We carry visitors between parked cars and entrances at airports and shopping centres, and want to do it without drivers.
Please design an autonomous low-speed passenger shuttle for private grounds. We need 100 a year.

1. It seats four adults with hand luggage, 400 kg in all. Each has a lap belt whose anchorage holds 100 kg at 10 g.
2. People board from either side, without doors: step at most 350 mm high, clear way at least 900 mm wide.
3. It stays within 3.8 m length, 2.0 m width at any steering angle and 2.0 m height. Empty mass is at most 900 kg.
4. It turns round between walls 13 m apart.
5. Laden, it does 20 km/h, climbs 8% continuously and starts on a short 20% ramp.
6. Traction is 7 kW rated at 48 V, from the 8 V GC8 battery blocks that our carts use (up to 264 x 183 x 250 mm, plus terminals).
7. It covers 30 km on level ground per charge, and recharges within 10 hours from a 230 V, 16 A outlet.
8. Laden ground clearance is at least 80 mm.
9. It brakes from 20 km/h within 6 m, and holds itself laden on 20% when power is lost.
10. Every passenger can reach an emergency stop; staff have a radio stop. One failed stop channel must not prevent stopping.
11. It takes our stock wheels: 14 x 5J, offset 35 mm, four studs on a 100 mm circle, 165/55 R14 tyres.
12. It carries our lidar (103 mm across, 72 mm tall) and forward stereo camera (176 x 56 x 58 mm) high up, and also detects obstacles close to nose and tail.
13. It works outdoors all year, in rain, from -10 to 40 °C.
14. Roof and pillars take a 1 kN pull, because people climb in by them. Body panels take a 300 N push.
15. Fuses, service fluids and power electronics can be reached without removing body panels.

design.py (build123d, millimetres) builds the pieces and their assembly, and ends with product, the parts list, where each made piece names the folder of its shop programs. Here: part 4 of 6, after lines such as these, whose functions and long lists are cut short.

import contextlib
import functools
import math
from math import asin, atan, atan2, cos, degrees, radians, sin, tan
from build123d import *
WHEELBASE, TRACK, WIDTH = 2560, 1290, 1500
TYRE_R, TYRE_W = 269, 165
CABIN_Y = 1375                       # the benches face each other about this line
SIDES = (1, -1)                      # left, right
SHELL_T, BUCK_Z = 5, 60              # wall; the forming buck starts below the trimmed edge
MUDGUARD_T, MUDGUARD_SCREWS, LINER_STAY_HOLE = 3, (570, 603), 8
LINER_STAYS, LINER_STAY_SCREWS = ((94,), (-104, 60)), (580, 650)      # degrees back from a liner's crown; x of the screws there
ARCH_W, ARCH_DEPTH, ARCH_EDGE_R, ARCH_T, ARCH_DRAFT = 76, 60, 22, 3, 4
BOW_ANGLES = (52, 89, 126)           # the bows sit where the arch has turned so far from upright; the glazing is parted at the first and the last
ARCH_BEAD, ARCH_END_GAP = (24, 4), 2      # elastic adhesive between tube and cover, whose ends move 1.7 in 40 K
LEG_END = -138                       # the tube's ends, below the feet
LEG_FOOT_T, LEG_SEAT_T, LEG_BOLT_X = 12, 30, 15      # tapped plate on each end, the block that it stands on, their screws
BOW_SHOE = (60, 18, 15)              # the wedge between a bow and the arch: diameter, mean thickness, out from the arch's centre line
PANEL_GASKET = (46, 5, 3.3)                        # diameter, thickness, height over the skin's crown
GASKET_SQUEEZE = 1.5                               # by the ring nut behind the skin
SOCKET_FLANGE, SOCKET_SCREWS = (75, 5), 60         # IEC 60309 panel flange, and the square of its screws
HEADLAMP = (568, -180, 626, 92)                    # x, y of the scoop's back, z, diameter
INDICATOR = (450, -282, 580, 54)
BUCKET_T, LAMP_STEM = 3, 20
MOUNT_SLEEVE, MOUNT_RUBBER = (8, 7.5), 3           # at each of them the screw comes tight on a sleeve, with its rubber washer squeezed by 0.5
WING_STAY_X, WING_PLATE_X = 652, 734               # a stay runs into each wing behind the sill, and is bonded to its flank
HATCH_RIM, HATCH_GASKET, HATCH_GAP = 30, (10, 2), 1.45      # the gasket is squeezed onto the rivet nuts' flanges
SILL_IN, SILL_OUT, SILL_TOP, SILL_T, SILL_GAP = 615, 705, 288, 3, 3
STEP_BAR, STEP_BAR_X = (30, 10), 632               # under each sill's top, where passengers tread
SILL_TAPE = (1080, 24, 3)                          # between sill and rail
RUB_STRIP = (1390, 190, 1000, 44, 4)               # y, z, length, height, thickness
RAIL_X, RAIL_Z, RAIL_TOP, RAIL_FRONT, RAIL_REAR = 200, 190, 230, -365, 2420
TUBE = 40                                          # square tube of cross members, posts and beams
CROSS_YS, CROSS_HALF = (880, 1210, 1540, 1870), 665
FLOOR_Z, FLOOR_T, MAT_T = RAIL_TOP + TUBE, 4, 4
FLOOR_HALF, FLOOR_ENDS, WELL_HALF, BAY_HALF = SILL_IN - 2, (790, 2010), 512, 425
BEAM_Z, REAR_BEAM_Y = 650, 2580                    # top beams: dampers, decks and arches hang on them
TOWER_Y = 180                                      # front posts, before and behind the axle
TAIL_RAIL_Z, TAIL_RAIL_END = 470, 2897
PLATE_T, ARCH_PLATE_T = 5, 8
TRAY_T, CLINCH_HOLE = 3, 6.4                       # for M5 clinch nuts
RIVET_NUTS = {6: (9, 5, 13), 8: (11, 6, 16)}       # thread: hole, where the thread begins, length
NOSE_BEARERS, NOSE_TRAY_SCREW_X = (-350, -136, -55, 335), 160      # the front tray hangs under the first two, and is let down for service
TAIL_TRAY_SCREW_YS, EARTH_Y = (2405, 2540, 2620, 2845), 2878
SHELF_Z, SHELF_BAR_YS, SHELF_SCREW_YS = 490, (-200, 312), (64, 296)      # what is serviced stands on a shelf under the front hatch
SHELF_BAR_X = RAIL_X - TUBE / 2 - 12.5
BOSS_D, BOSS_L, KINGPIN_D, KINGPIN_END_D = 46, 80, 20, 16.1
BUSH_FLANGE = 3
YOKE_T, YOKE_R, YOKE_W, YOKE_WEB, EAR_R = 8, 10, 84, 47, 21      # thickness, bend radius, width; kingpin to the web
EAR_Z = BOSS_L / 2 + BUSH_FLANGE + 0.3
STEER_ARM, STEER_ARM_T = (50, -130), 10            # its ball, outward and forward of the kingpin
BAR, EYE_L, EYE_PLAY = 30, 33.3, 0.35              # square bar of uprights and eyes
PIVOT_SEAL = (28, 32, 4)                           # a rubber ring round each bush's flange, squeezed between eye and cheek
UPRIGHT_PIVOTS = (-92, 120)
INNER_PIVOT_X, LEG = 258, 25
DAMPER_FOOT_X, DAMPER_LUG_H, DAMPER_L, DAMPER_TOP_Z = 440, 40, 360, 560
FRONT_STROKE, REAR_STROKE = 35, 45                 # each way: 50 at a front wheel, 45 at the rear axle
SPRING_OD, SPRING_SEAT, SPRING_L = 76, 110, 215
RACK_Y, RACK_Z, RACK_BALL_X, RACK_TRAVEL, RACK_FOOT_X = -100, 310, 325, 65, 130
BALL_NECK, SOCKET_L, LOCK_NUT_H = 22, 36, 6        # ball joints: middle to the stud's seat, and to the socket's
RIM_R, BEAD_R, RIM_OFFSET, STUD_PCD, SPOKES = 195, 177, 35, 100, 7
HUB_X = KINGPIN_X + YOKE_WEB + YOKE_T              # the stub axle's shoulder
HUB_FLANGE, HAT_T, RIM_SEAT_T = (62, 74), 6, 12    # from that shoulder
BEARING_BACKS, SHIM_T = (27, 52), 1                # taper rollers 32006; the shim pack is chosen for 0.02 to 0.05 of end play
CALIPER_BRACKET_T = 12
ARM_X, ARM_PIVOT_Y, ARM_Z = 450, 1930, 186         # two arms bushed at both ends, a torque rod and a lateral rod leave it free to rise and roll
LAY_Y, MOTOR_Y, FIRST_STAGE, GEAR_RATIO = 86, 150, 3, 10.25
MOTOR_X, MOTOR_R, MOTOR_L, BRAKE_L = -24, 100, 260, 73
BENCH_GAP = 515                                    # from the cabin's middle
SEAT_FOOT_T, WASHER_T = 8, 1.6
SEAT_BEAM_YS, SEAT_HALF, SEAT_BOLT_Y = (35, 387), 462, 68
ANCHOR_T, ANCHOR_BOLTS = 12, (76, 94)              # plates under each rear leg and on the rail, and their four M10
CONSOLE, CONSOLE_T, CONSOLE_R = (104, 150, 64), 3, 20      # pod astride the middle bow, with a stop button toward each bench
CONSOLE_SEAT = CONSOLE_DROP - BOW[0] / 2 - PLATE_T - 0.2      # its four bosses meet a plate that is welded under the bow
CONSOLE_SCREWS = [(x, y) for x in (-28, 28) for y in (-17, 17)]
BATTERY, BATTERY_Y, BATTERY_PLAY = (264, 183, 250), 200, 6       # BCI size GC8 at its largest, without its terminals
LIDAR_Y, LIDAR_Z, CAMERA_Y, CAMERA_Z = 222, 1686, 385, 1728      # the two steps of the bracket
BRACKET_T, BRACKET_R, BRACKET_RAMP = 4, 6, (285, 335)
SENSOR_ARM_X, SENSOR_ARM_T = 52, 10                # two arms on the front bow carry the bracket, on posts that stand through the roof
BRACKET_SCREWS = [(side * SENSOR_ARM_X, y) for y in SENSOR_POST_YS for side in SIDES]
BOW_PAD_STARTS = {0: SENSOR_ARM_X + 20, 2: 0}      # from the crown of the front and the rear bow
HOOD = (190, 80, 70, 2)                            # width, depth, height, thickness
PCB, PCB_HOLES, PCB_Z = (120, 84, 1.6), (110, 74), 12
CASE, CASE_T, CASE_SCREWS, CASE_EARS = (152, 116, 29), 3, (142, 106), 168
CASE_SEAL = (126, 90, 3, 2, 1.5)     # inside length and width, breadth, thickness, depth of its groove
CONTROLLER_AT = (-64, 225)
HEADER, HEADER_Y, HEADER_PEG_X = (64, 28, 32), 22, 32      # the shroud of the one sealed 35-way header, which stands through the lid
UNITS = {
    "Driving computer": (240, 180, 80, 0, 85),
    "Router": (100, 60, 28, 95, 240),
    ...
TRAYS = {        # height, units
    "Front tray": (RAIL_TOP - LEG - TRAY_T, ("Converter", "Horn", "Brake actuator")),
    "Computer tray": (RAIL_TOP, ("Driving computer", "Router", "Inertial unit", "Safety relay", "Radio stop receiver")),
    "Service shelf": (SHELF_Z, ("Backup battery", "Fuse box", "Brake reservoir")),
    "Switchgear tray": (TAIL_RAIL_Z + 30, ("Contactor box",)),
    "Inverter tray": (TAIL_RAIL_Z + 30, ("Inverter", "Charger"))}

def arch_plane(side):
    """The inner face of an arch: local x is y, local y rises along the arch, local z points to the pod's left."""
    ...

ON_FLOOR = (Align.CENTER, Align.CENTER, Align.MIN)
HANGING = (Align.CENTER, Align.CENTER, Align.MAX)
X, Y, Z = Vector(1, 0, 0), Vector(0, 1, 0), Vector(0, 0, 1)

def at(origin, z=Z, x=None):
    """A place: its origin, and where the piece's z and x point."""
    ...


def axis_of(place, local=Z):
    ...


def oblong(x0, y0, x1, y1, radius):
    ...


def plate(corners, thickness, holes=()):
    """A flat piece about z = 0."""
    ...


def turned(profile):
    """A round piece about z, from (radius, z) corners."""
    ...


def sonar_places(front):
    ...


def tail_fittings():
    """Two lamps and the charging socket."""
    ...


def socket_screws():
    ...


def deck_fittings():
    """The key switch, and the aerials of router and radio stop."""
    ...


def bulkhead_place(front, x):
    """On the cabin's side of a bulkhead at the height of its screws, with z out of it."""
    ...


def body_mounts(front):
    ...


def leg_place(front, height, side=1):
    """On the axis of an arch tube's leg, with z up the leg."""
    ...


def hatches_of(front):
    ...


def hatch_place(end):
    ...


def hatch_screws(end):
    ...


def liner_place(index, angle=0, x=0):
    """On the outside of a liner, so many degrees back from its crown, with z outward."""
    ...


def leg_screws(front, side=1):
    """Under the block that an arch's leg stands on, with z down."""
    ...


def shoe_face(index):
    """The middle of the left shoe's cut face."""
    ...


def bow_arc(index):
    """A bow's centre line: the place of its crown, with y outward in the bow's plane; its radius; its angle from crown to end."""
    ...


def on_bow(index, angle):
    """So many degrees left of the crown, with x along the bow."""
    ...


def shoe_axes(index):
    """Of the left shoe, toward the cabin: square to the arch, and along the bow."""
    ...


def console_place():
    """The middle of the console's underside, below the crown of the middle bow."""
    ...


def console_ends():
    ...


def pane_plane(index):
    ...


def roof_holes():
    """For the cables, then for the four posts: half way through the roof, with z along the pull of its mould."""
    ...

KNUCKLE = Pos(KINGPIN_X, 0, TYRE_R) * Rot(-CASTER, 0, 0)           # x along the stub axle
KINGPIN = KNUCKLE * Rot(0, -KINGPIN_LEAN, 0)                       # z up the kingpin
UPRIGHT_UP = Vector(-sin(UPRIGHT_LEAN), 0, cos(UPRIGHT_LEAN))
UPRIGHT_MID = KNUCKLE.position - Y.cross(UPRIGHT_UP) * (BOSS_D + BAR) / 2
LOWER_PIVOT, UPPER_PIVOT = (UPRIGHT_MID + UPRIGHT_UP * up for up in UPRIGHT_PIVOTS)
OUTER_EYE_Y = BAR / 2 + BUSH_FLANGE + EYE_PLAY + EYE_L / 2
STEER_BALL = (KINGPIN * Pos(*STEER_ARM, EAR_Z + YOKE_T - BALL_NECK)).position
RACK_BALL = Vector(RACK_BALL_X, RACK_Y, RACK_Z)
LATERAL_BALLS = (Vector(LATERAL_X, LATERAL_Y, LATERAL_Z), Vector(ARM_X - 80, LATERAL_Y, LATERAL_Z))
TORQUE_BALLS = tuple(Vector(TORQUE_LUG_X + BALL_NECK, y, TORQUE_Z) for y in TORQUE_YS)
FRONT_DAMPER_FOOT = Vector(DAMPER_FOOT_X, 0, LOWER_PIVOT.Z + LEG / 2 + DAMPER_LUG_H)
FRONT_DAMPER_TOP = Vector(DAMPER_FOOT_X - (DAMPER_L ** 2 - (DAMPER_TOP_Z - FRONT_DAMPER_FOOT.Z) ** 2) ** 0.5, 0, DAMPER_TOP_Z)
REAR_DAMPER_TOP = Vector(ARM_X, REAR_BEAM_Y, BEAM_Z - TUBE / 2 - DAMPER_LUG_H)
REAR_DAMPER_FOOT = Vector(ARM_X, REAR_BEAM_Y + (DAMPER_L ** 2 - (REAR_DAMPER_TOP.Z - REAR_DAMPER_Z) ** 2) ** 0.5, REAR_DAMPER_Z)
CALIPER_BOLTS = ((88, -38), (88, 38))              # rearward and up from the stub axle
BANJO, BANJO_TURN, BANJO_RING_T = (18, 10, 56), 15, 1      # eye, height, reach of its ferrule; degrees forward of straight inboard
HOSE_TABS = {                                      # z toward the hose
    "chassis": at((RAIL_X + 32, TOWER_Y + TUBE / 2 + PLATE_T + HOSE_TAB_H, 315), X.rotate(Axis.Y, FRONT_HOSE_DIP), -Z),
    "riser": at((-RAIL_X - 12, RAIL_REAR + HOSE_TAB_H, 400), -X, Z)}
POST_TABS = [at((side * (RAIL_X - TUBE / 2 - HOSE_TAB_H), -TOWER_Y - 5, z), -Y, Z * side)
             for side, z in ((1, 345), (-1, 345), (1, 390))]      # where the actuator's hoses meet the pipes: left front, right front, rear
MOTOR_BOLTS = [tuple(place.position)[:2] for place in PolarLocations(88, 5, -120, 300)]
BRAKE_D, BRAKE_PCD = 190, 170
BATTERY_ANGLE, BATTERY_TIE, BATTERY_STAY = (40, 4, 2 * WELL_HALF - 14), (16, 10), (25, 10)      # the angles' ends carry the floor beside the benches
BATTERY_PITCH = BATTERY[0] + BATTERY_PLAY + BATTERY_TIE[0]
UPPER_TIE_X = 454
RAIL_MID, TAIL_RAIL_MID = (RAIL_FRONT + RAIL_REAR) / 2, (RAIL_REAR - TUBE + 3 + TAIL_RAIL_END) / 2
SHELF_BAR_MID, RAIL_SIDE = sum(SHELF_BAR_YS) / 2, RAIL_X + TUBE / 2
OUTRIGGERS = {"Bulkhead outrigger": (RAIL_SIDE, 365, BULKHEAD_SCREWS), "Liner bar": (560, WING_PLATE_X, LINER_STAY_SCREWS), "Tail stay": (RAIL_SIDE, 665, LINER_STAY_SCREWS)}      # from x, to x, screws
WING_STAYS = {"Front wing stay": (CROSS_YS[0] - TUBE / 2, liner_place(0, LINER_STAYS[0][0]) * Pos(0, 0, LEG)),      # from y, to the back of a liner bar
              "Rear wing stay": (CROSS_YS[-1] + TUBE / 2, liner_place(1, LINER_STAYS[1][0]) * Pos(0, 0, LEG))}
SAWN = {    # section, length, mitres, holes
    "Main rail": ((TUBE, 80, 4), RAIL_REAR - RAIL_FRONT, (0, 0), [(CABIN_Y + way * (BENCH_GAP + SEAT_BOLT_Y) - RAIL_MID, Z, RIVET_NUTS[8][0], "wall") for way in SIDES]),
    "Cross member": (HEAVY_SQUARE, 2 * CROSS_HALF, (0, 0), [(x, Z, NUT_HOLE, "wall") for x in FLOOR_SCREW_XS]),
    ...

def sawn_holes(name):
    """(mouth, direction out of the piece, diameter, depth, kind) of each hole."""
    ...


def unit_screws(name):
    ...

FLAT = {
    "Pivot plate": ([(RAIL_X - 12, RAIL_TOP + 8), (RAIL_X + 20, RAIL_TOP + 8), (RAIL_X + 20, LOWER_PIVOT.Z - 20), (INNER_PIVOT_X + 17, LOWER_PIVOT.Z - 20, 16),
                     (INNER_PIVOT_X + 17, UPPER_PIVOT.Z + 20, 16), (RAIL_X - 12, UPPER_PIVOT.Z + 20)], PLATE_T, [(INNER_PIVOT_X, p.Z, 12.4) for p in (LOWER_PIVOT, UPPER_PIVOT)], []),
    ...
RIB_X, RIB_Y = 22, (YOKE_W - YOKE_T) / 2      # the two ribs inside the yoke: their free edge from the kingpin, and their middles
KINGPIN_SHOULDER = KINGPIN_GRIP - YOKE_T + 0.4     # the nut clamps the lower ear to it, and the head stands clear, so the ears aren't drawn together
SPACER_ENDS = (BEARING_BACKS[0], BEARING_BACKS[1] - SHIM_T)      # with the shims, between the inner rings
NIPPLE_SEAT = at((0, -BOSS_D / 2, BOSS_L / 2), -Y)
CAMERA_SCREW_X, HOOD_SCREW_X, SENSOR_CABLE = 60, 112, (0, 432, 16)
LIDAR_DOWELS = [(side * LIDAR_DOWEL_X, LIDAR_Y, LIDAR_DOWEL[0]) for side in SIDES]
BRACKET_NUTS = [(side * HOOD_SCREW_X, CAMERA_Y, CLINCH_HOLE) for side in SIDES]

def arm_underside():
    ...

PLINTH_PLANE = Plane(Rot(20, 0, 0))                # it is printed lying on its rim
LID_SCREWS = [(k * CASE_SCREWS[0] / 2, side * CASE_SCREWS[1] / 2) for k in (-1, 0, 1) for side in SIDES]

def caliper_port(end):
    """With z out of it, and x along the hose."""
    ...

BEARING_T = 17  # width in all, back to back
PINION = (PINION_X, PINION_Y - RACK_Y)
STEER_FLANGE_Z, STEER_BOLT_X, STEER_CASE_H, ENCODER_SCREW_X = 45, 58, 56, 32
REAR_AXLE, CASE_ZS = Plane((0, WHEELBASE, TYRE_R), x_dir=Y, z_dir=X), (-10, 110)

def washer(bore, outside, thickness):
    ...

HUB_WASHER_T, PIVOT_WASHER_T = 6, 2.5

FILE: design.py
TUBE_PLUGS = {    # the open ends (tube, -1 or 1) that each size closes
    "Rail plug": (("Main rail", 1),),
    "Square plug": tuple((name, end) for name in ("Cross member", "Rack member", "Tower cap", "Beam doubler") for end in SIDES),
    "Sill plug": (("Sill rail", 1), ("Sill rail", -1)),
    "Bumper plug": (("Bumper beam", 1), ("Bumper beam", -1)),
    "Tail plug": (("Tail rail", -1),),
    "Small plug": (*((name, end) for name in ("Seat front beam", "Shelf bar") for end in SIDES), ("Liner bar", -1),
                   *((name, 1) for name in ("Front floor bracket", "Rear floor bracket", "Bulkhead outrigger", "Tail stay"))),
    "Belt beam plug": (("Seat rear beam", 1), ("Seat rear beam", -1)),
    "Post plug": (("Backrest post", 1),)}


def tube_plug(name):
    width, height, wall = SAWN[TUBE_PLUGS[name][0][0]][0]
    with BuildPart() as plug:
        with BuildSketch():
            RectangleRounded(width - 1, height - 1, wall)
        extrude(amount=2)
        Box(width - 2 * wall + 1, height - 2 * wall + 1, 8, align=HANGING)
    return plug.part


def make_rail_plug():
    return tube_plug("Rail plug")


def make_square_plug():
    return tube_plug("Square plug")


def make_sill_plug():
    return tube_plug("Sill plug")


def make_bumper_plug():
    return tube_plug("Bumper plug")


def make_tail_plug():
    return tube_plug("Tail plug")


def make_small_plug():
    return tube_plug("Small plug")


def make_belt_beam_plug():
    return tube_plug("Belt beam plug")


def make_post_plug():
    return tube_plug("Post plug")


def make_deck_washer():
    return washer(MOUNT_SLEEVE[0], 20, MOUNT_RUBBER)


def make_mount_sleeve():
    return washer(6.2, *MOUNT_SLEEVE)


def make_sill_tape():
    length, width, thickness = SILL_TAPE
    return plate(oblong(-length / 2, -width / 2, length / 2, width / 2, 1), thickness + 0.4)


CUSHION_TAPE_YS = (60, 300)


def make_cushion_tape():
    """Hook and loop halves as one strip"""
    with BuildPart() as tape:
        Box(700, 50, 2, align=ON_FLOOR)
    return tape.part


def make_grommet():
    r = SENSOR_CABLE[2] / 2
    return turned([(r - 1.8, 1.5), (r + 1.5, 1.5), (r + 1.5, 0), (r + 0.2, 0), (r + 0.2, -BRACKET_T), (r + 1.2, -BRACKET_T), (r, -BRACKET_T - 1.5), (r - 1.8, -BRACKET_T - 1.5)])


def make_battery_rod():
    return turned([(0, 0), (4, 0), (4, -280), (0, -280)])


# ======== Putting it together: each copy's place, body, joins and step

PLACES, PLACE_OF, BODIES, JOINS, STEPS = {}, {}, {"chassis": []}, [], [[]]
JOINTS, LOOPS, STOPS, SPRINGS, BENDS, PLUGGED = [], [], [], [], [], set()
HANDS = (("left", 1), ("right", -1))


def across(place, flip="y"):
    """The matching place on the right side, for a piece that is symmetric about its own plane y = 0 or z = 0."""
    image = lambda v: Vector(-v.X, v.Y, v.Z)
    return at(image(place.position), image(axis_of(place)) * (-1 if flip == "z" else 1), image(axis_of(place, X)))


def pair(*places, flip="y"):
    return [*places, *(across(place, flip) for place in places)]


def new_copy(piece, place, body):
    PLACES.setdefault(piece, []).append(place)
    name = f"{piece}-{len(PLACES[piece])}"
    PLACE_OF[name] = place
    BODIES.setdefault(body, []).append(name)
    return name


def step(names, way, travel):
    """way: where the copies come from, or a list of moves from their place outward."""
    STEPS[-1].append({"put": names, **({} if not STEPS[-1] else {"path": way} if isinstance(way, list) else {"in_place": way} if isinstance(way, str) else {"from": way, "travel": travel})})


def put(piece, places, way=None, travel=100, body="chassis", **joins):
    """Copies that come from way, or else along their own z; each is joined to the nearest copy of every list given as weld, glue, press and so on."""
    names, by_way = [new_copy(piece, place, body) for place in places], {}
    for name, place in zip(names, places):
        by_way.setdefault(None if way is not None else tuple(round(v, 4) + 0.0 for v in axis_of(place)), []).append(name)
        for kind, lists in joins.items():
            JOINS.extend([name, min(others, key=lambda other: (PLACE_OF[other].position - place.position).length), kind] for others in lists)
    for own_way, batch in by_way.items():
        step(batch, way if own_way is None else own_way, travel)
    return names


def put_unit(parts, way=Z, travel=100):
    """The parts (piece, place, body) of one bought unit."""
    names = [new_copy(*part) for part in parts]
    step(names, way, travel)
    return names


@contextlib.contextmanager
def aside(name, way=Z, travel=300):
    STEPS.append([])
    yield
    steps = STEPS.pop()
    step(["@" + name], way, travel)
    STEPS[-1].insert(-1, {"group": name, "steps": steps})


def each(names):
    return [[name] for name in names]


def joint(body, kind, on, point, axis, limits=None, **more):
    JOINTS.append({"name": body, "type": kind, "on": on, "moves": body, "at": point, "axis": axis, **({"range": limits} if limits else {}), **more})
    return JOINTS[-1]


BENCHES = (("rear", Pos(0, CABIN_Y + BENCH_GAP, 0)), ("front", Pos(0, CABIN_Y - BENCH_GAP, 0) * Rot(0, 0, 180)))


def plug_ends(piece, body="chassis"):
    """Closes the ends that are still open in the tubes of that size."""
    for tube, end in TUBE_PLUGS[piece]:
        for name in [f"{tube}-{k + 1}" for k in range(len(PLACES.get(tube, ())))]:
            if (name, end) not in PLUGGED:
                PLUGGED.add((name, end))
                put(piece, [PLACE_OF[name] * at(X * (end * SAWN[tube][1] / 2), X * end)], travel=15, body=body, press=[[name]])


def set_rivet_nuts(tubes):
    """In the holes of these copies, once they are coated."""
    for piece, (hole, *_) in zip(("Rivet nut", "Large rivet nut"), RIVET_NUTS.values()):
        for name in tubes:
            put(piece, [PLACE_OF[name] * at(mouth, face) for mouth, face, d, _, kind in sawn_holes(name.rpartition("-")[0]) if (d, kind) == (hole, "wall")], crimp=[[name]])


def fit_grease_nipples(bars, body):
    put("Grease nipple", [PLACE_OF[name] * at(mouth, face) for name in bars for mouth, face, *_, kind in sawn_holes(name.rpartition("-")[0]) if kind == "nipple"], travel=12, body=body)


def fit_pivot_bushes(places, bars, body):
    """Grease from the nipple fills the room between two bushes, and leaves under their seals."""
    bushes = put("Pivot bush", places, travel=30, body=body, press=[bars])
    put("Pivot seal", [place * Pos(0, 0, (BUSH_FLANGE + EYE_PLAY - PIVOT_SEAL[2]) / 2) for place in places], travel=30, body=body, press=[bushes])


def liner_bar_place(name, index, angle):
    """The left one, which lies on the liner with its holes toward it."""
    return liner_place(index, angle, sum(OUTRIGGERS[name][:2]) / 2) * at(Z * (LEG / 2), -Z, X)


def wing_plate_place(index, out):
    return liner_place(index, LINER_STAYS[index][0], WING_PLATE_X + out) * at(Z * 46, X, Z)


def weld_outriggers(rails, members, tail_rails):
    """What carries the floor's edges, the shells and the liners; gives the tubes that take rivet nuts."""
    edge_x, edge_z, tubes = FLOOR_HALF - LEG / 2, FLOOR_Z - LEG / 2, []
    for k in range(len(CROSS_YS) - 1):
        put("Floor edge bar", pair(at((edge_x, sum(CROSS_YS[k:k + 2]) / 2, edge_z), Z, Y)), weld=each(members[k:k + 2]))
    for index, (end, way, member) in enumerate((("Front", -1, members[:1]), ("Rear", 1, members[-1:]))):
        bracket, stay = end + " floor bracket", end + " wing stay"
        middle = lambda name: WING_STAYS[stay][0] + way * SAWN[name][1] / 2
        put(bracket, pair(at((edge_x, middle(bracket), edge_z), Z, Y * way)), weld=[member])
        stays = put(stay, pair(at((WING_STAY_X, middle(stay), RAIL_TOP + LEG / 2), X * way, Y * way), flip="z"), Z, 12, weld=[member])
        bars = put("Liner bar", pair(liner_bar_place("Liner bar", index, LINER_STAYS[index][0])), weld=[stays])
        for side, place in zip(SIDES, pair(wing_plate_place(index, TRAY_T / 2))):
            put("Wing plate", [place], X * side, weld=[bars])
        behind = bulkhead_place(index == 0, sum(OUTRIGGERS["Bulkhead outrigger"][:2]) / 2) * Pos(0, 0, -SHELL_T - LEG / 2)
        tubes += bars + put("Bulkhead outrigger", pair(behind), -Z, weld=[rails])
    return tubes + put("Tail stay", pair(liner_bar_place("Tail stay", 1, LINER_STAYS[1][1])), Z, weld=[tail_rails])

def weld_chassis():
    """MIG welded in a jig, then powder coated."""
    rails = put("Main rail", pair(at((RAIL_X, RAIL_MID, RAIL_Z), Z, Y)))
    bearers = put("Tray bearer", [at((0, y, RAIL_TOP - LEG / 2), -Z if y < RACK_Y else Z) for y in NOSE_BEARERS], Z, weld=each(rails))
    members = put("Cross member", [at((0, y, RAIL_TOP + TUBE / 2)) for y in CROSS_YS], weld=each(rails))
    put("Sill rail", pair(at((SILL_OUT - SILL_T - SILL_TAPE[2] - 30, CABIN_Y, RAIL_TOP - 15), Z, Y)), -Z, weld=each(members))
    put("Step bar", pair(at((STEP_BAR_X, CABIN_Y, FLOOR_Z + STEP_BAR[1] / 2), Z, Y)), weld=each(members))
    put("Bumper beam", [at((0, RAIL_FRONT - TUBE / 2, RAIL_Z))], -Y, weld=each(rails))
    member = put("Rack member", [at((0, RACK_Y, RAIL_TOP + TUBE / 2))], weld=each(rails))
    put("Rack crush tube", pair(at((RACK_FOOT_X, RACK_Y, RAIL_TOP + TUBE / 2), Y, Z)), Z, weld=[member])
    for _, bench in BENCHES:
        bay = bench * Pos(0, BATTERY_Y, RAIL_TOP)
        angles = put("Battery angle", [bay * Rot(0, 0, turn) * Pos(0, -(BATTERY[1] + BATTERY_PLAY) / 2 - BATTERY_ANGLE[1]) for turn in (0, 180)], weld=each(rails))
        put("Battery tie", [bay * at((k * BATTERY_PITCH / 2, 0, BATTERY_ANGLE[1] + BATTERY_TIE[1] / 2), Z, Y) for k in (-3, -1, 1, 3)], weld=each(angles))
        put("Seat anchor", [bench * Pos(side * RAIL_X, SEAT_BEAM_YS[1], RAIL_TOP + ANCHOR_T / 2) for side in SIDES], weld=[rails])
    cheek = (TUBE + PLATE_T) / 2
    put("Arm bracket", pair(*(at((ARM_X + side * cheek, 0, 0), X, Y) for side in SIDES), flip="z"), -Z, weld=[members[-1:]])
    posts = put("Front post", pair(*(at((RAIL_X, end * TOWER_Y, RAIL_TOP + SAWN["Front post"][1] / 2), Y, Z) for end in SIDES), flip="z"), Z, weld=[rails])
    shelf_bars = []
    for side, rail, own in zip(SIDES, rails, (posts[:2], posts[2:])):
        plates = put("Pivot plate", [at((0, end * TOWER_Y + face * cheek, 0), Y * -side, X * side) for end in SIDES for face in SIDES], X * side, weld=[own, [rail]])
        put("Hose tab", pair(HOSE_TABS["chassis"], flip="z")[side < 0:][:1], Y, 40, weld=[plates[:1]])
        shelf_bars += put("Shelf bar", [at((side * SHELF_BAR_X, SHELF_BAR_MID, SHELF_Z - LEG / 2), Z, Y)], weld=each(own))
    put("Hose tab", POST_TABS, -Y, weld=[posts])
    caps = put("Tower cap", pair(at((RAIL_X, 0, BEAM_Z - TUBE), Z, Y)))
    JOINS.extend([caps[k // 2], post, "weld"] for k, post in enumerate(posts))
    risers = put("Riser", pair(at((RAIL_X, RAIL_REAR - TUBE / 2, RAIL_TOP + SAWN["Riser"][1] / 2), Y, Z), flip="z"), Z, weld=[rails])
    put("Lateral rod lug", [at(LATERAL_BALLS[0] - Y * (BALL_NECK + STEER_ARM_T / 2), Y, X)], -X, weld=[risers])
    put("Torque rod lug", [at(TORQUE_BALLS[0] - X * (BALL_NECK + STEER_ARM_T / 2), X, Z)], X, weld=[risers])
    put("Hose tab", [HOSE_TABS["riser"]], Y, weld=[risers])
    tail_rails = put("Tail rail", pair(at((RAIL_X, TAIL_RAIL_MID, TAIL_RAIL_Z), Z, Y)), weld=[risers])
    put("Riser gusset", pair(at((RAIL_X - cheek, 0, 0), X, Y), flip="z"), Z, 350, weld=[rails, risers, tail_rails])
    put("Bumper beam", [at((0, TAIL_RAIL_END + TUBE / 2, TAIL_RAIL_Z))], Y, weld=each(tail_rails))
    rear_posts = put("Rear post", pair(at((RAIL_X, REAR_BEAM_Y, BEAM_Z - 1.5 * TUBE - SAWN["Rear post"][1] / 2), Y, Z), flip="z"), Z, weld=[tail_rails])
    doubler = put("Beam doubler", [at((0, REAR_BEAM_Y, BEAM_Z - TUBE))], weld=each(rear_posts))
    beams = [put("Top beam", [at((0, y, BEAM_Z), -Y, X)], Z, weld=each(under)) for y, under in ((0, caps), (REAR_BEAM_Y, doubler))]
    put("Damper hanger", pair(*(at(FRONT_DAMPER_TOP + Y * (face * cheek), Y, Z) for face in SIDES)), -Z, weld=beams[:1])
    put("Damper lug", pair(*(at(REAR_DAMPER_TOP + X * (face * cheek), -X, Y) for face in SIDES), flip="z"), -Z, weld=beams[1:])
    for piece, beam, front in zip(("Front arch plate", "Rear arch plate"), beams, (True, False)):
        for side in SIDES:
            end_plate = put(piece, [arch_plane(side).location * Pos(0, 0, -side * ARCH_PLATE_T / 2)], X * side, weld=[beam])
            put("Leg seat", [leg_place(front, LEG_END, side) * Pos(0, 0, -LEG_FOOT_T - LEG_SEAT_T / 2)], X * side, weld=[end_plate])
    set_rivet_nuts(rails + bearers + members + tail_rails + beams[0] + beams[1] + shelf_bars + weld_outriggers(rails, members, tail_rails))
    for piece in TUBE_PLUGS:
        plug_ends(piece)


FUSED_BATTERIES = (1, 6)             # one fuse in each bank
EARTH_POINT = Vector(RAIL_X, EARTH_Y, TAIL_RAIL_Z + 30)


def fit_controller(place):
    """One gasket seals the lid to the case and one to the header's flange; each is squeezed by a quarter."""
    header, gasket_z = place * Pos(0, HEADER_Y, PCB_Z + PCB[2]), CASE[2] - CASE_SEAL[4] + CASE_SEAL[3] / 2
    put("Controller case", [place])
    put("Unit screw", [place * Pos(side * CASE_EARS / 2, 0, CASE_T) for side in SIDES])
    with aside("controller board", Z, 100):
        board = put("Controller board", [place * Pos(0, 0, PCB_Z)])
        put("Controller header", [header], solder=[board])
    put("Board screw", [place * spot * Pos(0, 0, PCB_Z + PCB[2]) for spot in GridLocations(*PCB_HOLES, 2, 2)])
    put("Controller gasket", [place * Pos(0, 0, gasket_z)])
    put("Header gasket", [place * Pos(0, HEADER_Y, gasket_z)])
    put("Controller lid", [place * Pos(0, 0, CASE[2] + 1)])
    put("Board screw", [place * Pos(*spot, CASE[2] + 2) for spot in LID_SCREWS])


def fit_tray(piece, way, screw_way=None):
    (z, units), (*_, screws, nuts) = TRAYS[piece], FLAT[piece]
    with aside(piece.lower(), way):
        sheet = put(piece, [Pos(0, 0, z + TRAY_T / 2)])
        put("Clinch nut", [at((x, y, z), -Z) for x, y, _ in nuts], press=[sheet])
        for name in units:
            *_, x, y = UNITS[name]
            put(name, [Pos(x, y, z + TRAY_T)])
            put("Unit screw", [Pos(x + dx, y + dy, z + TRAY_T + 3) for dx, dy in unit_screws(name)])
        if piece == "Service shelf":
            fit_controller(Pos(*CONTROLLER_AT, z + TRAY_T))
    put("Tray screw", [at((x, y, z), -Z) if z < RAIL_TOP else Pos(x, y, z + TRAY_T) for x, y, _ in screws], screw_way, 30)


def fit_electrics():
    fit_tray("Computer tray", [Z * 50, Y * 400, Z * 500], [Z * 190, Y * 600])
    fit_tray("Service shelf", Z)
    fit_tray("Switchgear tray", Z)
    fit_tray("Inverter tray", [Z * 3, Y * 60, Z * 300])
    for index, (_, bench) in enumerate(BENCHES):
        bay = bench * Pos(0, BATTERY_Y, RAIL_TOP + BATTERY_ANGLE[1])
        rods = [bay * Pos(side * BATTERY_PITCH / 2, 0, BATTERY[2] + BATTERY_STAY[1]) for side in SIDES]
        put("Battery rod", [place * Pos(0, 0, 12) for place in rods])
        pockets = [bay * Pos(k * BATTERY_PITCH, 0) for k in (-1, 0, 1)]
        put("Battery packing", pockets, glue=each([f"Battery angle-{2 * index + k}" for k in (1, 2)]))
        put("Battery", pockets, travel=300)
        put("Battery clamp", [bay * Pos(0, 0, BATTERY[2] + BATTERY_STAY[1] / 2)])
        put("Clamp nut", rods)
    for battery in FUSED_BATTERIES:
        put("Terminal fuse", [Pos(terminal(battery, 1) - X * 9)], clamp=[[f"Battery-{battery}"]])
    put("Large washer", [Pos(EARTH_POINT)])                         # on a bared spot; the earth wire's ring terminal is left out
    put("Earth screw", [Pos(EARTH_POINT + Z * WASHER_T)])
    floor = put("Floor", [Pos(0, 0, FLOOR_Z + FLOOR_T / 2)], travel=400)
    put("Tray screw", [Pos(x, y, FLOOR_Z + FLOOR_T) for x, y, _ in FLAT["Floor"][2]])
    put("Floor mat", [Pos(0, 0, FLOOR_Z + FLOOR_T + MAT_T / 2)], glue=[floor])


def pivot_bolt(middle, way, body="chassis", piece="Pivot bolt", grip=TUBE + 2 * PLATE_T):
    """It is tightened to 100 N m, and clamps a sleeve or a bush's core between the cheeks."""
    seat = at(middle - way * (grip / 2), -way)
    put(piece, [at(middle + way * (grip / 2), way)], travel=grip + 30, body=body)
    if piece == "Pivot bolt":
        put("Pivot washer", [seat], travel=31, body=body)
        seat *= Pos(0, 0, PIVOT_WASHER_T)
    put("Pivot nut", [seat], travel=28, body=body)


def fit_hose_union(tab, *way_out):
    put("Hose union", [tab * Pos(0, 0, TRAY_T / 2)], travel=20)
    put("Union nut", [tab * at(Z * (-TRAY_T / 2), -Z)], [axis_of(tab) * -12, *way_out])


def swing(pivot, axis, foot, top, length):
    """The arm's angle at which its damper is so long."""
    angle = 0
    for _ in range(8):
        now, on = ((pivot + (foot - pivot).rotate(Axis((0, 0, 0), axis), a) - top).length for a in (angle, angle + 0.1))
        angle += 0.1 * (length - now) / (on - now)
    return round(angle, 2)


def fit_coil_over(name, kind, foot, top, axis, arm, way):
    place = at(foot, top - foot, axis.cross(top - foot))
    seats, stroke = [place * Pos(0, 0, z) for z in (SPRING_SEAT, SPRING_SEAT + SPRING_L)], FRONT_STROKE if kind == "Front" else REAR_STROKE
    with aside(name, way):
        *damper, _ = put_unit([(kind + " damper body", place, name), (kind + " damper rod", place, name + " rod"), (kind + " damper core", at(foot, axis), arm)])
        aid, = put(kind + " spring aid", seats[1:], travel=120, body=name + " rod", press=[damper[1:]])
        spring, = put(kind + " spring", seats[:1], travel=300, body=name + " rod")
        put_unit([("Damper top mount", place, name + " rod"), ("Top mount core", at(top, axis), "chassis")], axis_of(place))
    joint(name, "ball", arm, foot, axis, {"tilt": [-6, 6], "lean": [-6, 6], "turn": [-13, 13]})
    joint(name + " rod", "slide", name, seats[0].position, axis_of(place), [-stroke, stroke])
    LOOPS.append({"between": [name + " rod", "chassis"], "at": top, "axis": axis, "type": "ball"})
    SPRINGS.append({"copy": spring, "from": [name, seats[0].position], "to": [name + " rod", seats[1].position]})
    BENDS.append([aid, damper[0]])
    return damper, [spring, damper[0]]


def fit_link(name, piece, ends):
    """A rod with a ball joint at each end: (ball, where its stud points, the stud's body)."""
    (a, *_), (b, *_) = ends
    rod = put(piece, [at((a + b) / 2, (b - a).cross(Z).cross(b - a), b - a)], body=name)
    for (ball, stud, body), other in zip(ends, (b, a)):
        along = (other - ball).normalized()
        lock_nut = put("Lock nut", [at(ball + along * (SOCKET_L + LOCK_NUT_H), -along)], body=name)
        if body != "rack":
            put_unit([("Angle socket", at(ball, stud - along * stud.dot(along), along), name), ("Angle ball stud", at(ball, stud), body)], -along)
            continue
        with aside(name + " end", -along, 100):
            socket, _ = put_unit([("Axial socket", at(ball, -along), name), ("Axial ball stud", at(ball, stud), body)])
            boot, end = put_unit([("Rack boot", at(ball, -stud), "chassis"), ("Rack boot end", at(ball, along), name)], along, 200)
        JOINS.extend([[boot, "Rack housing-1", "clamp"], [end, socket, "clamp"]])
        BENDS.extend([boot, moving] for moving in (end, *lock_nut, *rod))


def fit_steering():
    rack = Pos(0, RACK_Y, RACK_Z)
    motor = rack * Pos(*PINION, STEER_FLANGE_Z)
    housing, _, pinion = put_unit([("Rack housing", rack, "chassis"), ("Rack bar", rack, "rack"), ("Rack pinion", rack * Pos(*PINION), "pinion")], [Z * 15, X * 800])
    put("Rack bolt", pair(at((RACK_FOOT_X, RACK_Y, RAIL_TOP), -Z)))
    _, wheel = put_unit([("Steering motor", motor, "chassis"), ("Steering worm wheel", motor, "pinion")], [Z * 30, X * -8, Y * -110, Z * -400])      # where the front tray goes
    JOINS.append([wheel, pinion, "press"])                          # a sliding spline
    put("Gear bolt", [motor * Pos(side * STEER_BOLT_X, 0, 8) for side in SIDES])
    _, rotor = put_unit([(piece, motor * Pos(0, 0, STEER_CASE_H), body) for piece, body in (("Steering encoder", "chassis"), ("Steering encoder rotor", "pinion"))])
    JOINS.append([rotor, wheel, "press"])
    put("Unit screw", [motor * Pos(side * ENCODER_SCREW_X, 0, STEER_CASE_H + 3) for side in SIDES])
    for tab in POST_TABS:
        fit_hose_union(tab)
    joint("rack", "slide", "chassis", rack.position, X, [-RACK_TRAVEL, RACK_TRAVEL])
    joint("pinion", "hinge", "chassis", motor.position, Z)
    STOPS.extend({"joint": "rack", "at": side * RACK_TRAVEL, "between": ["Rack bar-1", housing]} for side in SIDES)


def fit_front_corner(hand, side):
    here = lambda *places, flip="y": [place if side > 0 else across(place, flip) for place in places]
    spot = lambda v: Vector(side * v.X, v.Y, v.Z)
    out, kingpin_up = X * side, spot(axis_of(KINGPIN))
    lower, upper, upright, knuckle, wheel, tie_rod = (f"{hand} {link}" for link in ("lower wishbone", "upper wishbone", "upright", "knuckle", "front wheel", "tie rod"))
    foot, top = spot(FRONT_DAMPER_FOOT), spot(FRONT_DAMPER_TOP)
    for body, level, pivot, tie_x in ((lower, "Lower", LOWER_PIVOT, DAMPER_FOOT_X), (upper, "Upper", UPPER_PIVOT, UPPER_TIE_X)):
        inner, outer = ([Vector(x, end * y, pivot.Z) for end in SIDES] for x, y in ((INNER_PIVOT_X, TOWER_Y), (pivot.X, OUTER_EYE_Y)))
        with aside(body, out):
            legs = put(level + " leg", here(*(at((a + b) / 2, Z * -end, b - a - X * BAR) for a, b, end in zip(inner, outer, SIDES)), flip="z"), Z, body=body)
            tie = put(level + " tie", here(at((tie_x, 0, pivot.Z), -Z, Y), flip="z"), Z, body=body, weld=each(legs))
            eyes = put("Inner eye", here(*(at(p, Z, Y) for p in inner)), body=body, weld=[legs])
            put("Outer eye", here(*(at(p, Z, Y) for p in outer)), body=body, weld=[legs])
            if body == lower:
                put("Damper lug", here(*(at(FRONT_DAMPER_FOOT + Y * (end * (TUBE + PLATE_T) / 2), -Y, X) for end in SIDES), flip="z"), Z, body=body, weld=[tie])
            fit_pivot_bushes(here(*(at(p + Y * (end * EYE_L / 2), Y * end) for p in inner for end in SIDES)), eyes, body)
            fit_grease_nipples(eyes, body)
            put("Inner pivot sleeve", here(*(at(p, Y) for p in inner)), travel=50)
        for p, end in zip(inner, SIDES):
            pivot_bolt(spot(p), Y * end)
        if body == upper:
            joint(upper, "hinge", "chassis", spot(inner[0]), Y * -side, [-16, 16])
            continue
        limits = [swing(spot(Vector(INNER_PIVOT_X, 0, pivot.Z)), Y * -side, foot, top, DAMPER_L + way * FRONT_STROKE) for way in SIDES]
        sprung = joint(lower, "hinge", "chassis", spot(inner[0]), Y * -side, limits)
        damper, sprung["holds_by"] = fit_coil_over(f"{hand} front damper", "Front", foot, top, Y, lower, [out * 45 + Z * 10, out * 300])
        pivot_bolt(foot, Y, lower)
        pivot_bolt(top, Y)
        STOPS.extend({"joint": lower, "at": angle, "between": damper} for angle in limits)
    with aside(upright, out):
        with aside(knuckle):
            yoke = put("Knuckle yoke", here(KNUCKLE), body=knuckle)
            put("Stub axle", here(KNUCKLE * at((YOKE_WEB + YOKE_T, 0, 0), X)), -out, 150, knuckle, weld=[yoke])
            for end in SIDES:
                put("Knuckle rib", here(KNUCKLE * at(Y * (end * RIB_Y), -Y, X), flip="z"), axis_of(KNUCKLE, Y * end), body=knuckle, weld=[yoke])
            put("Caliper bracket", here(KNUCKLE * at((YOKE_WEB + YOKE_T - CALIPER_BRACKET_T / 2, 0, 0), X, Y), flip="z"), out, body=knuckle, weld=[yoke])
            put("Steering arm", here(KINGPIN * Pos(0, 0, EAR_Z + YOKE_T + STEER_ARM_T / 2), flip="z"), kingpin_up, body=knuckle, weld=[yoke])
        with aside(upright + " weldment", spot(axis_of(KINGPIN, -X))):
            bar = put("Upright", here(at(UPRIGHT_MID + UPRIGHT_UP * (sum(UPRIGHT_PIVOTS) / 2), Y, UPRIGHT_UP), flip="z"), body=upright)
            boss = put("Kingpin boss", [place * Pos(0, 0, -BOSS_L / 2) for place in here(KINGPIN, flip="z")], out, body=upright, weld=[bar])
            put("Kingpin bush", here(*(KINGPIN * at(Z * (end * BOSS_L / 2), Z * end) for end in SIDES)), body=upright, press=[boss])
            fit_pivot_bushes(here(*(at(p + Y * (end * BAR / 2), Y * end) for p in (LOWER_PIVOT, UPPER_PIVOT) for end in SIDES)), bar, upright)
            put("Grease nipple", [PLACE_OF[boss[0]] * NIPPLE_SEAT], body=upright)
            for body, pivot in ((lower, LOWER_PIVOT), (upper, UPPER_PIVOT)):
                put("Outer pivot sleeve", here(at(pivot, Y)), body=body)
        pin = KINGPIN * at(Z * (KINGPIN_SHOULDER - EAR_Z), -Z)
        put("Kingpin", here(pin), kingpin_up, 220, knuckle)
        put("Spindle washer", here(pin * Pos(0, 0, KINGPIN_SHOULDER + YOKE_T)), body=knuckle)
        put("Spindle nut", here(pin * Pos(0, 0, KINGPIN_SHOULDER + YOKE_T + 3)), body=knuckle)
        fit_grease_nipples(bar, upright)
        with aside(tie_rod, -kingpin_up):
            fit_link(tie_rod, "Tie rod", [(spot(RACK_BALL), -out, "rack"), (spot(STEER_BALL), kingpin_up, knuckle)])
        put("Spindle nut", here(KINGPIN * Pos(*STEER_ARM, EAR_Z + YOKE_T + STEER_ARM_T)), travel=25, body=knuckle)
    for body, pivot in ((lower, LOWER_PIVOT), (upper, UPPER_PIVOT)):
        pivot_bolt(spot(pivot), -Y, body, "Upright bolt", 2 * OUTER_EYE_Y + EYE_L)
    fit_hose_union(*here(HOSE_TABS["chassis"]), Z * 140, out * 600)
    axle, = here(KNUCKLE * at((YOKE_WEB + YOKE_T, 0, 0), X, Y))
    bearings = (axle * at(Z * BEARING_BACKS[0], -Z), axle * Pos(0, 0, BEARING_BACKS[1]))
    with aside(f"{hand} hub", out, 150):
        hub = put("Hub", [axle], body=wheel)
        put("Wheel stud", [axle * place * at(Z * HUB_FLANGE[0], -Z) for place in PolarLocations(STUD_PCD / 2, 4)], body=wheel)
        for place in bearings:
            if place is bearings[1]:
                put("Bearing spacer", [axle], body=knuckle)
                put("Bearing shim", [axle * Pos(0, 0, SPACER_ENDS[1])], body=knuckle)
            cup, _ = put_unit([("Bearing outer ring", place, wheel), ("Bearing inner ring", place, knuckle)], axis_of(place))
            JOINS.append([cup, hub[0], "press"])
        put("Hub seal", [axle * Pos(0, 0, 2)], -out, body=wheel, press=[hub])
    put("Hub washer", [bearings[1] * Pos(0, 0, BEARING_T)], body=knuckle)
    put("Spindle nut", [bearings[1] * Pos(0, 0, BEARING_T + HUB_WASHER_T)], body=knuckle)
    put("Dust cap", [axle * Pos(0, 0, 78)], body=wheel, press=[hub])
    put("Brake disc", [axle], body=wheel)
    put("Caliper", [axle], axis_of(axle, X), body=knuckle)
    put("Caliper bolt", [axle * at((*p, -CALIPER_BRACKET_T), -Z) for p in CALIPER_BOLTS], travel=30, body=knuckle)
    port, spare = (axle * caliper_port(end * side) for end in SIDES)
    put("Banjo ring", [port, spare], travel=20, body=knuckle)
    put("Port plug", [spare * Pos(0, 0, BANJO_RING_T)], travel=20, body=knuckle)
    put("Banjo", [port * Pos(0, 0, BANJO_RING_T)], travel=20, body=knuckle)
    put("Banjo ring", [port * Pos(0, 0, BANJO_RING_T + BANJO[1])], travel=20, body=knuckle)
    put("Banjo bolt", [port * Pos(0, 0, 2 * BANJO_RING_T + BANJO[1])], travel=30, body=knuckle)
    joint(upright, "hinge", lower, spot(LOWER_PIVOT), Y, [-16, 16])
    joint(knuckle, "hinge", upright, spot(KINGPIN.position), kingpin_up, [-40, 40])
    joint(wheel, "hinge", knuckle, axle.position, X)
    joint(tie_rod, "ball", "rack", spot(RACK_BALL), spot(STEER_BALL - RACK_BALL).normalized(), [-15, 15])
    LOOPS.append({"between": [upper, upright], "at": spot(UPPER_PIVOT), "axis": Y})
    LOOPS.append({"between": [tie_rod, knuckle], "at": spot(STEER_BALL), "axis": kingpin_up, "type": "ball"})
    return axle


def fit_trailing_arm(name, x):
    ends = [at((x, y, ARM_Z), X) for y in (ARM_PIVOT_Y, WHEELBASE)]
    with aside(name, -Z):
        arm = put("Trailing arm", [at((x, (ARM_PIVOT_Y + WHEELBASE) / 2, ARM_Z), Z, Y)], body=name)
        eyes = put("Arm eye", [Pos(end.position) for end in ends], body=name, weld=[arm])
        for end, eye, body in zip(ends, eyes, ("chassis", "rear axle")):
            bush, _ = put_unit([("Arm bush", end, name), ("Arm bush core", end, body)], X)
            JOINS.append([bush, eye, "press"])
    for end, body in zip(ends, ("chassis", "rear axle")):
        pivot_bolt(end.position, X * math.copysign(1, -x), body)
    return [end.position for end in ends]


REAR_SWINGS = {"left": (-4.22, 4.03), "right": (-4.14, 4.12)}      # of a trailing arm, between the ends of its damper's stroke


def fit_rear_axle():
    axle = REAR_AXLE.location
    motor = axle * at((MOTOR_Y, 0, MOTOR_X), -Z, X)
    brake = motor * Pos(0, 0, MOTOR_L)
    rods = (("Lateral rod", LATERAL_BALLS, (-Y, Y)), ("Torque rod", TORQUE_BALLS, (-X, -X)))

    def fit_rod(piece, balls, studs):
        with aside(piece.lower(), -studs[0], 60):
            fit_link(piece.lower(), piece, list(zip(balls, studs, ("chassis", "rear axle"))))

    fit_rod(*rods[0])
    with aside("rear axle", [Y * 50, Z * -400]):
        _, _, _, pinion, _, _ = put_unit([("Axle case", axle, "rear axle"), ("Differential", axle, "differential"), ("Lay shaft", axle * Pos(LAY_Y, 0), "lay shaft"),
                                          ("Input pinion", axle * Pos(MOTOR_Y, 0), "traction rotor"), ("Left half shaft", axle, "left rear wheel"), ("Right half shaft", across(axle), "right rear wheel")])
        _, rotor = put_unit([("Traction stator", motor, "rear axle"), ("Traction rotor", motor, "traction rotor")], [X * -40, Y * 250])
        put("Motor bolt", [motor * at((*p, MOTOR_X - CASE_ZS[0]), -Z) for p in MOTOR_BOLTS], body="rear axle")
        _, disc = put_unit([("Holding brake", brake, "rear axle"), ("Holding brake disc", brake, "traction rotor")], [X * -40, Y * 250])
        put("Brake screw", [brake * place * Pos(0, 0, BRAKE_L) for place in PolarLocations(BRAKE_PCD / 2, 3)], body="rear axle")
        JOINS.extend([[rotor, pinion, "press"], [rotor, disc, "press"]])      # sliding splines
        for hand, side in HANDS:
            put("Brake drum", [(axle if side > 0 else across(axle)) * Pos(0, 0, HUB_X)], body=f"{hand} rear wheel")
    fit_rod(*rods[1])
    for piece, balls, studs in rods:
        for ball, way, body in zip(balls, studs, ("chassis", "rear axle")):
            put("Spindle nut", [at(ball + way * (BALL_NECK + STEER_ARM_T), way)], travel=25, body=body)
        joint(piece.lower(), "ball", "chassis", balls[0], (balls[1] - balls[0]).normalized(), [-20, 20])
        LOOPS.append({"between": [piece.lower(), "rear axle"], "at": balls[1], "axis": studs[1], "type": "ball"})
    fit_hose_union(HOSE_TABS["riser"])
    for hand, side in HANDS:
        arm, (foot, top) = f"{hand} trailing arm", (Vector(side * p.X, p.Y, p.Z) for p in (REAR_DAMPER_FOOT, REAR_DAMPER_TOP))
        pivot, end = fit_trailing_arm(arm, side * ARM_X)
        sprung = joint(arm, "ball", "chassis", pivot, X, {"tilt": [-3, 3], "lean": [-3, 3], "turn": REAR_SWINGS[hand]})
        if side > 0:
            joint("rear axle", "ball", arm, end, X, {"tilt": [-5, 5], "lean": [-5, 5], "turn": [-8, 8]})
        else:
            LOOPS.append({"between": [arm, "rear axle"], "at": end, "axis": X, "type": "ball"})
        damper, sprung["holds_by"] = fit_coil_over(f"{hand} rear damper", "Rear", foot, top, X, "rear axle", [Y * 200, Z * -700])
        pivot_bolt(foot, X * side, "rear axle")
        pivot_bolt(top, X * side)
        STOPS.extend({"joint": arm + ".turn", "at": angle, "between": damper} for angle in REAR_SWINGS[hand])
        joint(f"{hand} rear wheel", "hinge", "rear axle", (side * TRACK / 2, WHEELBASE, TYRE_R), X)
    for body, y in (("differential", 0), ("lay shaft", LAY_Y), ("traction rotor", MOTOR_Y)):
        joint(body, "hinge", "rear axle", (0, WHEELBASE + y, TYRE_R), X)
    return pair(axle * Pos(0, 0, HUB_X))


def screw_board(piece, places, way=None):
    put("Large washer", places, way, 30)
    put(piece, [place * Pos(0, 0, WASHER_T) for place in places], way, 30)


def fit_liners():
    for index, end in enumerate(("front", "rear")):
        for hand, side in HANDS:
            seats = lambda angle, xs: [liner_place(index, angle, side * x) for x in xs]
            crown = seats(0, MUDGUARD_SCREWS)
            put("Deck washer", crown, -Z, 20)
            put(f"{hand.title()} {end} wheel arch liner", [liner_place(index)], X * side, 400)
            stays = [seat * Pos(0, 0, -0.1) for angle in LINER_STAYS[index] for seat in seats(angle, LINER_STAY_SCREWS)]
            screw_board("Panel screw", [seat * at(Z * -MUDGUARD_T, -Z) for seat in crown + stays])


def fit_bodywork():
    shells = []
    for index, (front, pad) in enumerate(((True, at((70, RAIL_FRONT - TUBE - 10, RAIL_Z), -Y)), (False, at((70, TAIL_RAIL_END + TUBE + 10, TAIL_RAIL_Z), Y)))):
        with aside("nose" if front else "tail", Z, 900):
            shell = put("Nose" if front else "Tail", [Location()])
            sleeves = put("Sensor sleeve", sonar_places(front), press=[shell])
            put("Ultrasonic sensor", sonar_places(front), press=[sleeves])
            if front:
                for hand, side in HANDS:
                    for lamp_piece, cup, (x, y, z, _) in (("Headlamp", "headlamp", HEADLAMP), ("Indicator lamp", "indicator", INDICATOR)):
                        put(f"{hand.title()} {cup} bucket", [Location()], -Y, 200, glue=[shell])
                        put(lamp_piece, [at((side * x, y, z), -Y)], travel=200)
                        put("Lamp nut", [at((side * x, y + BUCKET_T, z), Y)], [Y * 40, Z * -600])
                for piece, place in zip(("Key switch", "Router aerial", "Radio stop aerial"), deck_fittings()):
                    put(piece, [place])
                    put("Stop button nut", [place * at(Z * -SHELL_T, -Z)])
            else:
                _, thickness, proud = PANEL_GASKET
                behind = [place * at(Z * (GASKET_SQUEEZE - SHELL_T), -Z) for place in tail_fittings()[:2]]
                put("Panel gasket", [place * Pos(0, 0, proud - thickness) for place in tail_fittings()])
                put("Tail lamp", tail_fittings()[:2])
                put("Deck rivet nut", socket_screws(), crimp=[shell])
                put("Charging socket", tail_fittings()[2:])
                put("Panel screw", [place * Pos(0, 0, HATCH_GAP + SOCKET_FLANGE[1]) for place in socket_screws()])
                for place in behind:
                    put("Panel gasket", [place], [axis_of(place) * 40, Z * -600])
                    put("Ring nut", [place * Pos(0, 0, thickness)], [axis_of(place) * 40, Z * -600])
            put("Deck rivet nut", [hatch_place(end) * Pos(*spot) for end in hatches_of(front) for spot in hatch_screws(end)], crimp=[shell])
        put("Mount sleeve", [place * Pos(0, 0, -SHELL_T) for place in body_mounts(front)], travel=30)
        put("Deck washer", body_mounts(front), travel=30)
        screw_board("Panel screw", [place * Pos(0, 0, MOUNT_SLEEVE[1] - SHELL_T) for place in body_mounts(front)])
        put("Bumper pad", pair(pad), -Z, glue=[[f"Bumper beam-{index + 1}"], shell])      # pushed up, wet, behind the shell once it is screwed down
        put("Wing pad", pair(wing_plate_place(index, TRAY_T + FLAT["Wing pad"][1] / 2)), -Z, glue=[[f"Wing plate-{2 * index + k}" for k in (1, 2)], shell])
        for end in hatches_of(front):
            hatch = hatch_place(end)
            with aside(end.lower() + " hatch", axis_of(hatch), 100):
                lid = put(end + " hatch", [hatch * Pos(0, 0, HATCH_GAP + TRAY_T / 2)])
                put(end + " hatch gasket", [hatch * Pos(0, 0, HATCH_GAP - HATCH_GASKET[1] / 2)], -axis_of(hatch), glue=[lid])
            put("Tray screw", [hatch * Pos(*spot, HATCH_GAP + TRAY_T) for spot in hatch_screws(end)])
        shells += shell
    for k, (hand, side) in enumerate(HANDS, 1):
        tape = put("Sill tape", [at((side * (SILL_OUT - SILL_T - SILL_TAPE[2] / 2), CABIN_Y, RAIL_TOP - 15), X * side, Y)], glue=[[f"Sill rail-{k}"]])
        tape += put("Sill tape", [at((side * STEP_BAR_X, CABIN_Y, FLOOR_Z + STEP_BAR[1] + SILL_TAPE[2] / 2), Z, Y)], glue=[[f"Step bar-{k}"]])
        sill = put(f"{hand.title()} sill", [Location()], X * side, glue=each(tape))
        put("Rub strip", [at((side * (SILL_OUT + RUB_STRIP[4] / 2 - 0.2), *RUB_STRIP[:2]), X * side, Y)], glue=[sill])
    return shells


def fit_stop_button(seat, wall):
    put("Stop button seal", [seat])
    put("Stop button", [seat * Pos(0, 0, 1.5)])
    put("Stop button nut", [seat * at(Z * -wall, -Z)], [axis_of(seat) * -45, Z * 100])


BOWS = ("Front bow", "Middle bow", "Rear bow")

def fit_canopy(shells):
    with aside("upper frame", Z, 400):
        tubes = put("Arch tube", [arch_plane(side).location * Pos(0, 0, side * ARCH_DEPTH / 2) for side in SIDES], Z)
        for index, piece in enumerate(BOWS):
            inward, along = shoe_axes(index)
            shoes = put(piece + " shoe", pair(at(shoe_face(index) - inward * (BOW_SHOE[1] / 2), along.cross(inward), inward), flip="z"), -Z, weld=[tubes])
            put(piece, [bow_arc(index)[0]], weld=each(shoes))
        arms = put("Sensor arm", [at((side * SENSOR_ARM_X, 0, 0), X, Y) for side in SIDES], Y, weld=[["Front bow-1"]])
        put("Console plate", [console_place() * Pos(0, 0, CONSOLE_SEAT + PLATE_T / 2)], -Z, weld=[["Middle bow-1"]])
        for side, tube in zip(SIDES, tubes):
            put("Leg foot", [leg_place(front, LEG_END, side) * at(Z * (-LEG_FOOT_T / 2), -Z) for front in (True, False)], weld=[[tube]])
        with aside("roof console", -Z, 100):
            console = put("Roof console", [console_place()])
            put("Console pad", [console_place() * Rot(180, 0, 0)], glue=[console])
            for end in console_ends():
                fit_stop_button(console_place() * end, CONSOLE_T)
        put("Unit screw", [console_place() * at((*spot, CONSOLE_SEAT - 4), -Z) for spot in CONSOLE_SCREWS])
        for (hand, side), tube in zip(HANDS, tubes):
            for front in (True, False):
                put(f"{hand.title()} {'front' if front else 'rear'} arch foot", [Location()], -axis_of(leg_place(front, 0, side)), 220, glue=[[tube]])
    for (hand, side), tube in zip(HANDS, tubes):
        plane = arch_plane(side).location
        outward = axis_of(plane) * side
        for places in (leg_screws(True, side), leg_screws(False, side)):
            put("Arch bolt", places, [axis_of(places[0]) * 170, X * (side * 200)])      # from the wheel well, through the liner
        bead = put("Arch bead", [plane * Pos(0, 0, side * (ARCH_DEPTH + ARCH_BEAD[1] / 2))], outward, glue=[[tube]])
        cover = put(f"{hand.title()} arch cover", [plane], outward, glue=[bead])
        for piece in ("Front pillar liner", "Front roof liner", "Rear roof liner", "Rear pillar liner"):
            put(piece, [plane * Pos(0, 0, -side * ARCH_T / 2)], -outward, 15, glue=[cover])
    beads = [put(piece + " bead", [bow_arc(index)[0]], "poured", glue=[[piece + "-1"]])[0] for index, piece in enumerate(BOWS)]
    for index, piece, frame, beds in ((0, "Windscreen", "Windscreen surround", [shells[0], beads[0]]), (2, "Rear pane", "Rear surround", [shells[1], beads[2]]),
                                      (1, "Roof pane", "Roof surround", [beads[0], beads[2], "Windscreen surround-1", "Rear surround-1"])):      # the roof's scarfs lap over theirs
        with aside(piece.lower(), pane_plane(index).z_dir):
            glass = put(piece, [pane_plane(index).location], glue=each(beads[1:2] * (index == 1)))
            put(frame, [pane_plane(index).location], overmould=[glass], glue=each(["Left arch cover-1", "Right arch cover-1", *beds]))
    for index, start in BOW_PAD_STARTS.items():
        (_, radius, sweep), turn = bow_arc(index), radians(BOW_ANGLES[index])
        middles = [on_bow(index, side * (sweep + degrees(start / radius)) / 2) for side in SIDES]
        put(BOWS[index] + " pad", middles, Vector(0, cos(turn), -sin(turn)), glue=[[BOWS[index] + "-1"]])
    put("Sensor arm pad", [arm_underside()], glue=each(arms))
    put("Post seal", roof_holes()[1:], "poured", glue=[arms, ["Roof surround-1"]])
    put("Cable seal", roof_holes()[:1], glue=[["Roof surround-1"]])
    put("Sensor plinth", [PLINTH_PLANE.location], Z, glue=[["Roof surround-1"]])
    with aside("roof sensors"):
        camera = Pos(0, CAMERA_Y, CAMERA_Z)
        bracket = put("Sensor bracket", [Location()])
        put("Clinch nut", [at((x, y, CAMERA_Z - BRACKET_T), -Z) for x, y, _ in BRACKET_NUTS], press=[bracket])
        put("Grommet", [Pos(*SENSOR_CABLE[:2], CAMERA_Z)], press=[bracket])
        put("Lidar dowel", [Pos(x, y, LIDAR_Z - BRACKET_T) for x, y, _ in LIDAR_DOWELS], press=[bracket])
        put_unit([(piece, Pos(0, LIDAR_Y, LIDAR_Z), "chassis") for piece in ("Lidar base", "Lidar window", "Lidar cap")])
        put("Lidar bolt", [at((0, LIDAR_Y, LIDAR_Z - BRACKET_T), -Z)])
        put_unit([("Stereo camera", camera, "chassis"), *(("Camera lens", place, "chassis") for place in pair(camera * at((62, -28, 32), -Y)))])
        put("Unit screw", pair(camera * at((CAMERA_SCREW_X, 0, -BRACKET_T), -Z)))
        hood = put("Camera hood", [camera])
        put("Unit screw", pair(camera * Pos(HOOD_SCREW_X, 0, HOOD[3])))
        put("Satellite antenna", [camera * Pos(0, 0, HOOD[2])], glue=[hood])
    put("Unit screw", [Pos(x, y, LIDAR_Z if y < BRACKET_RAMP[0] else CAMERA_Z) for x, y in BRACKET_SCREWS])
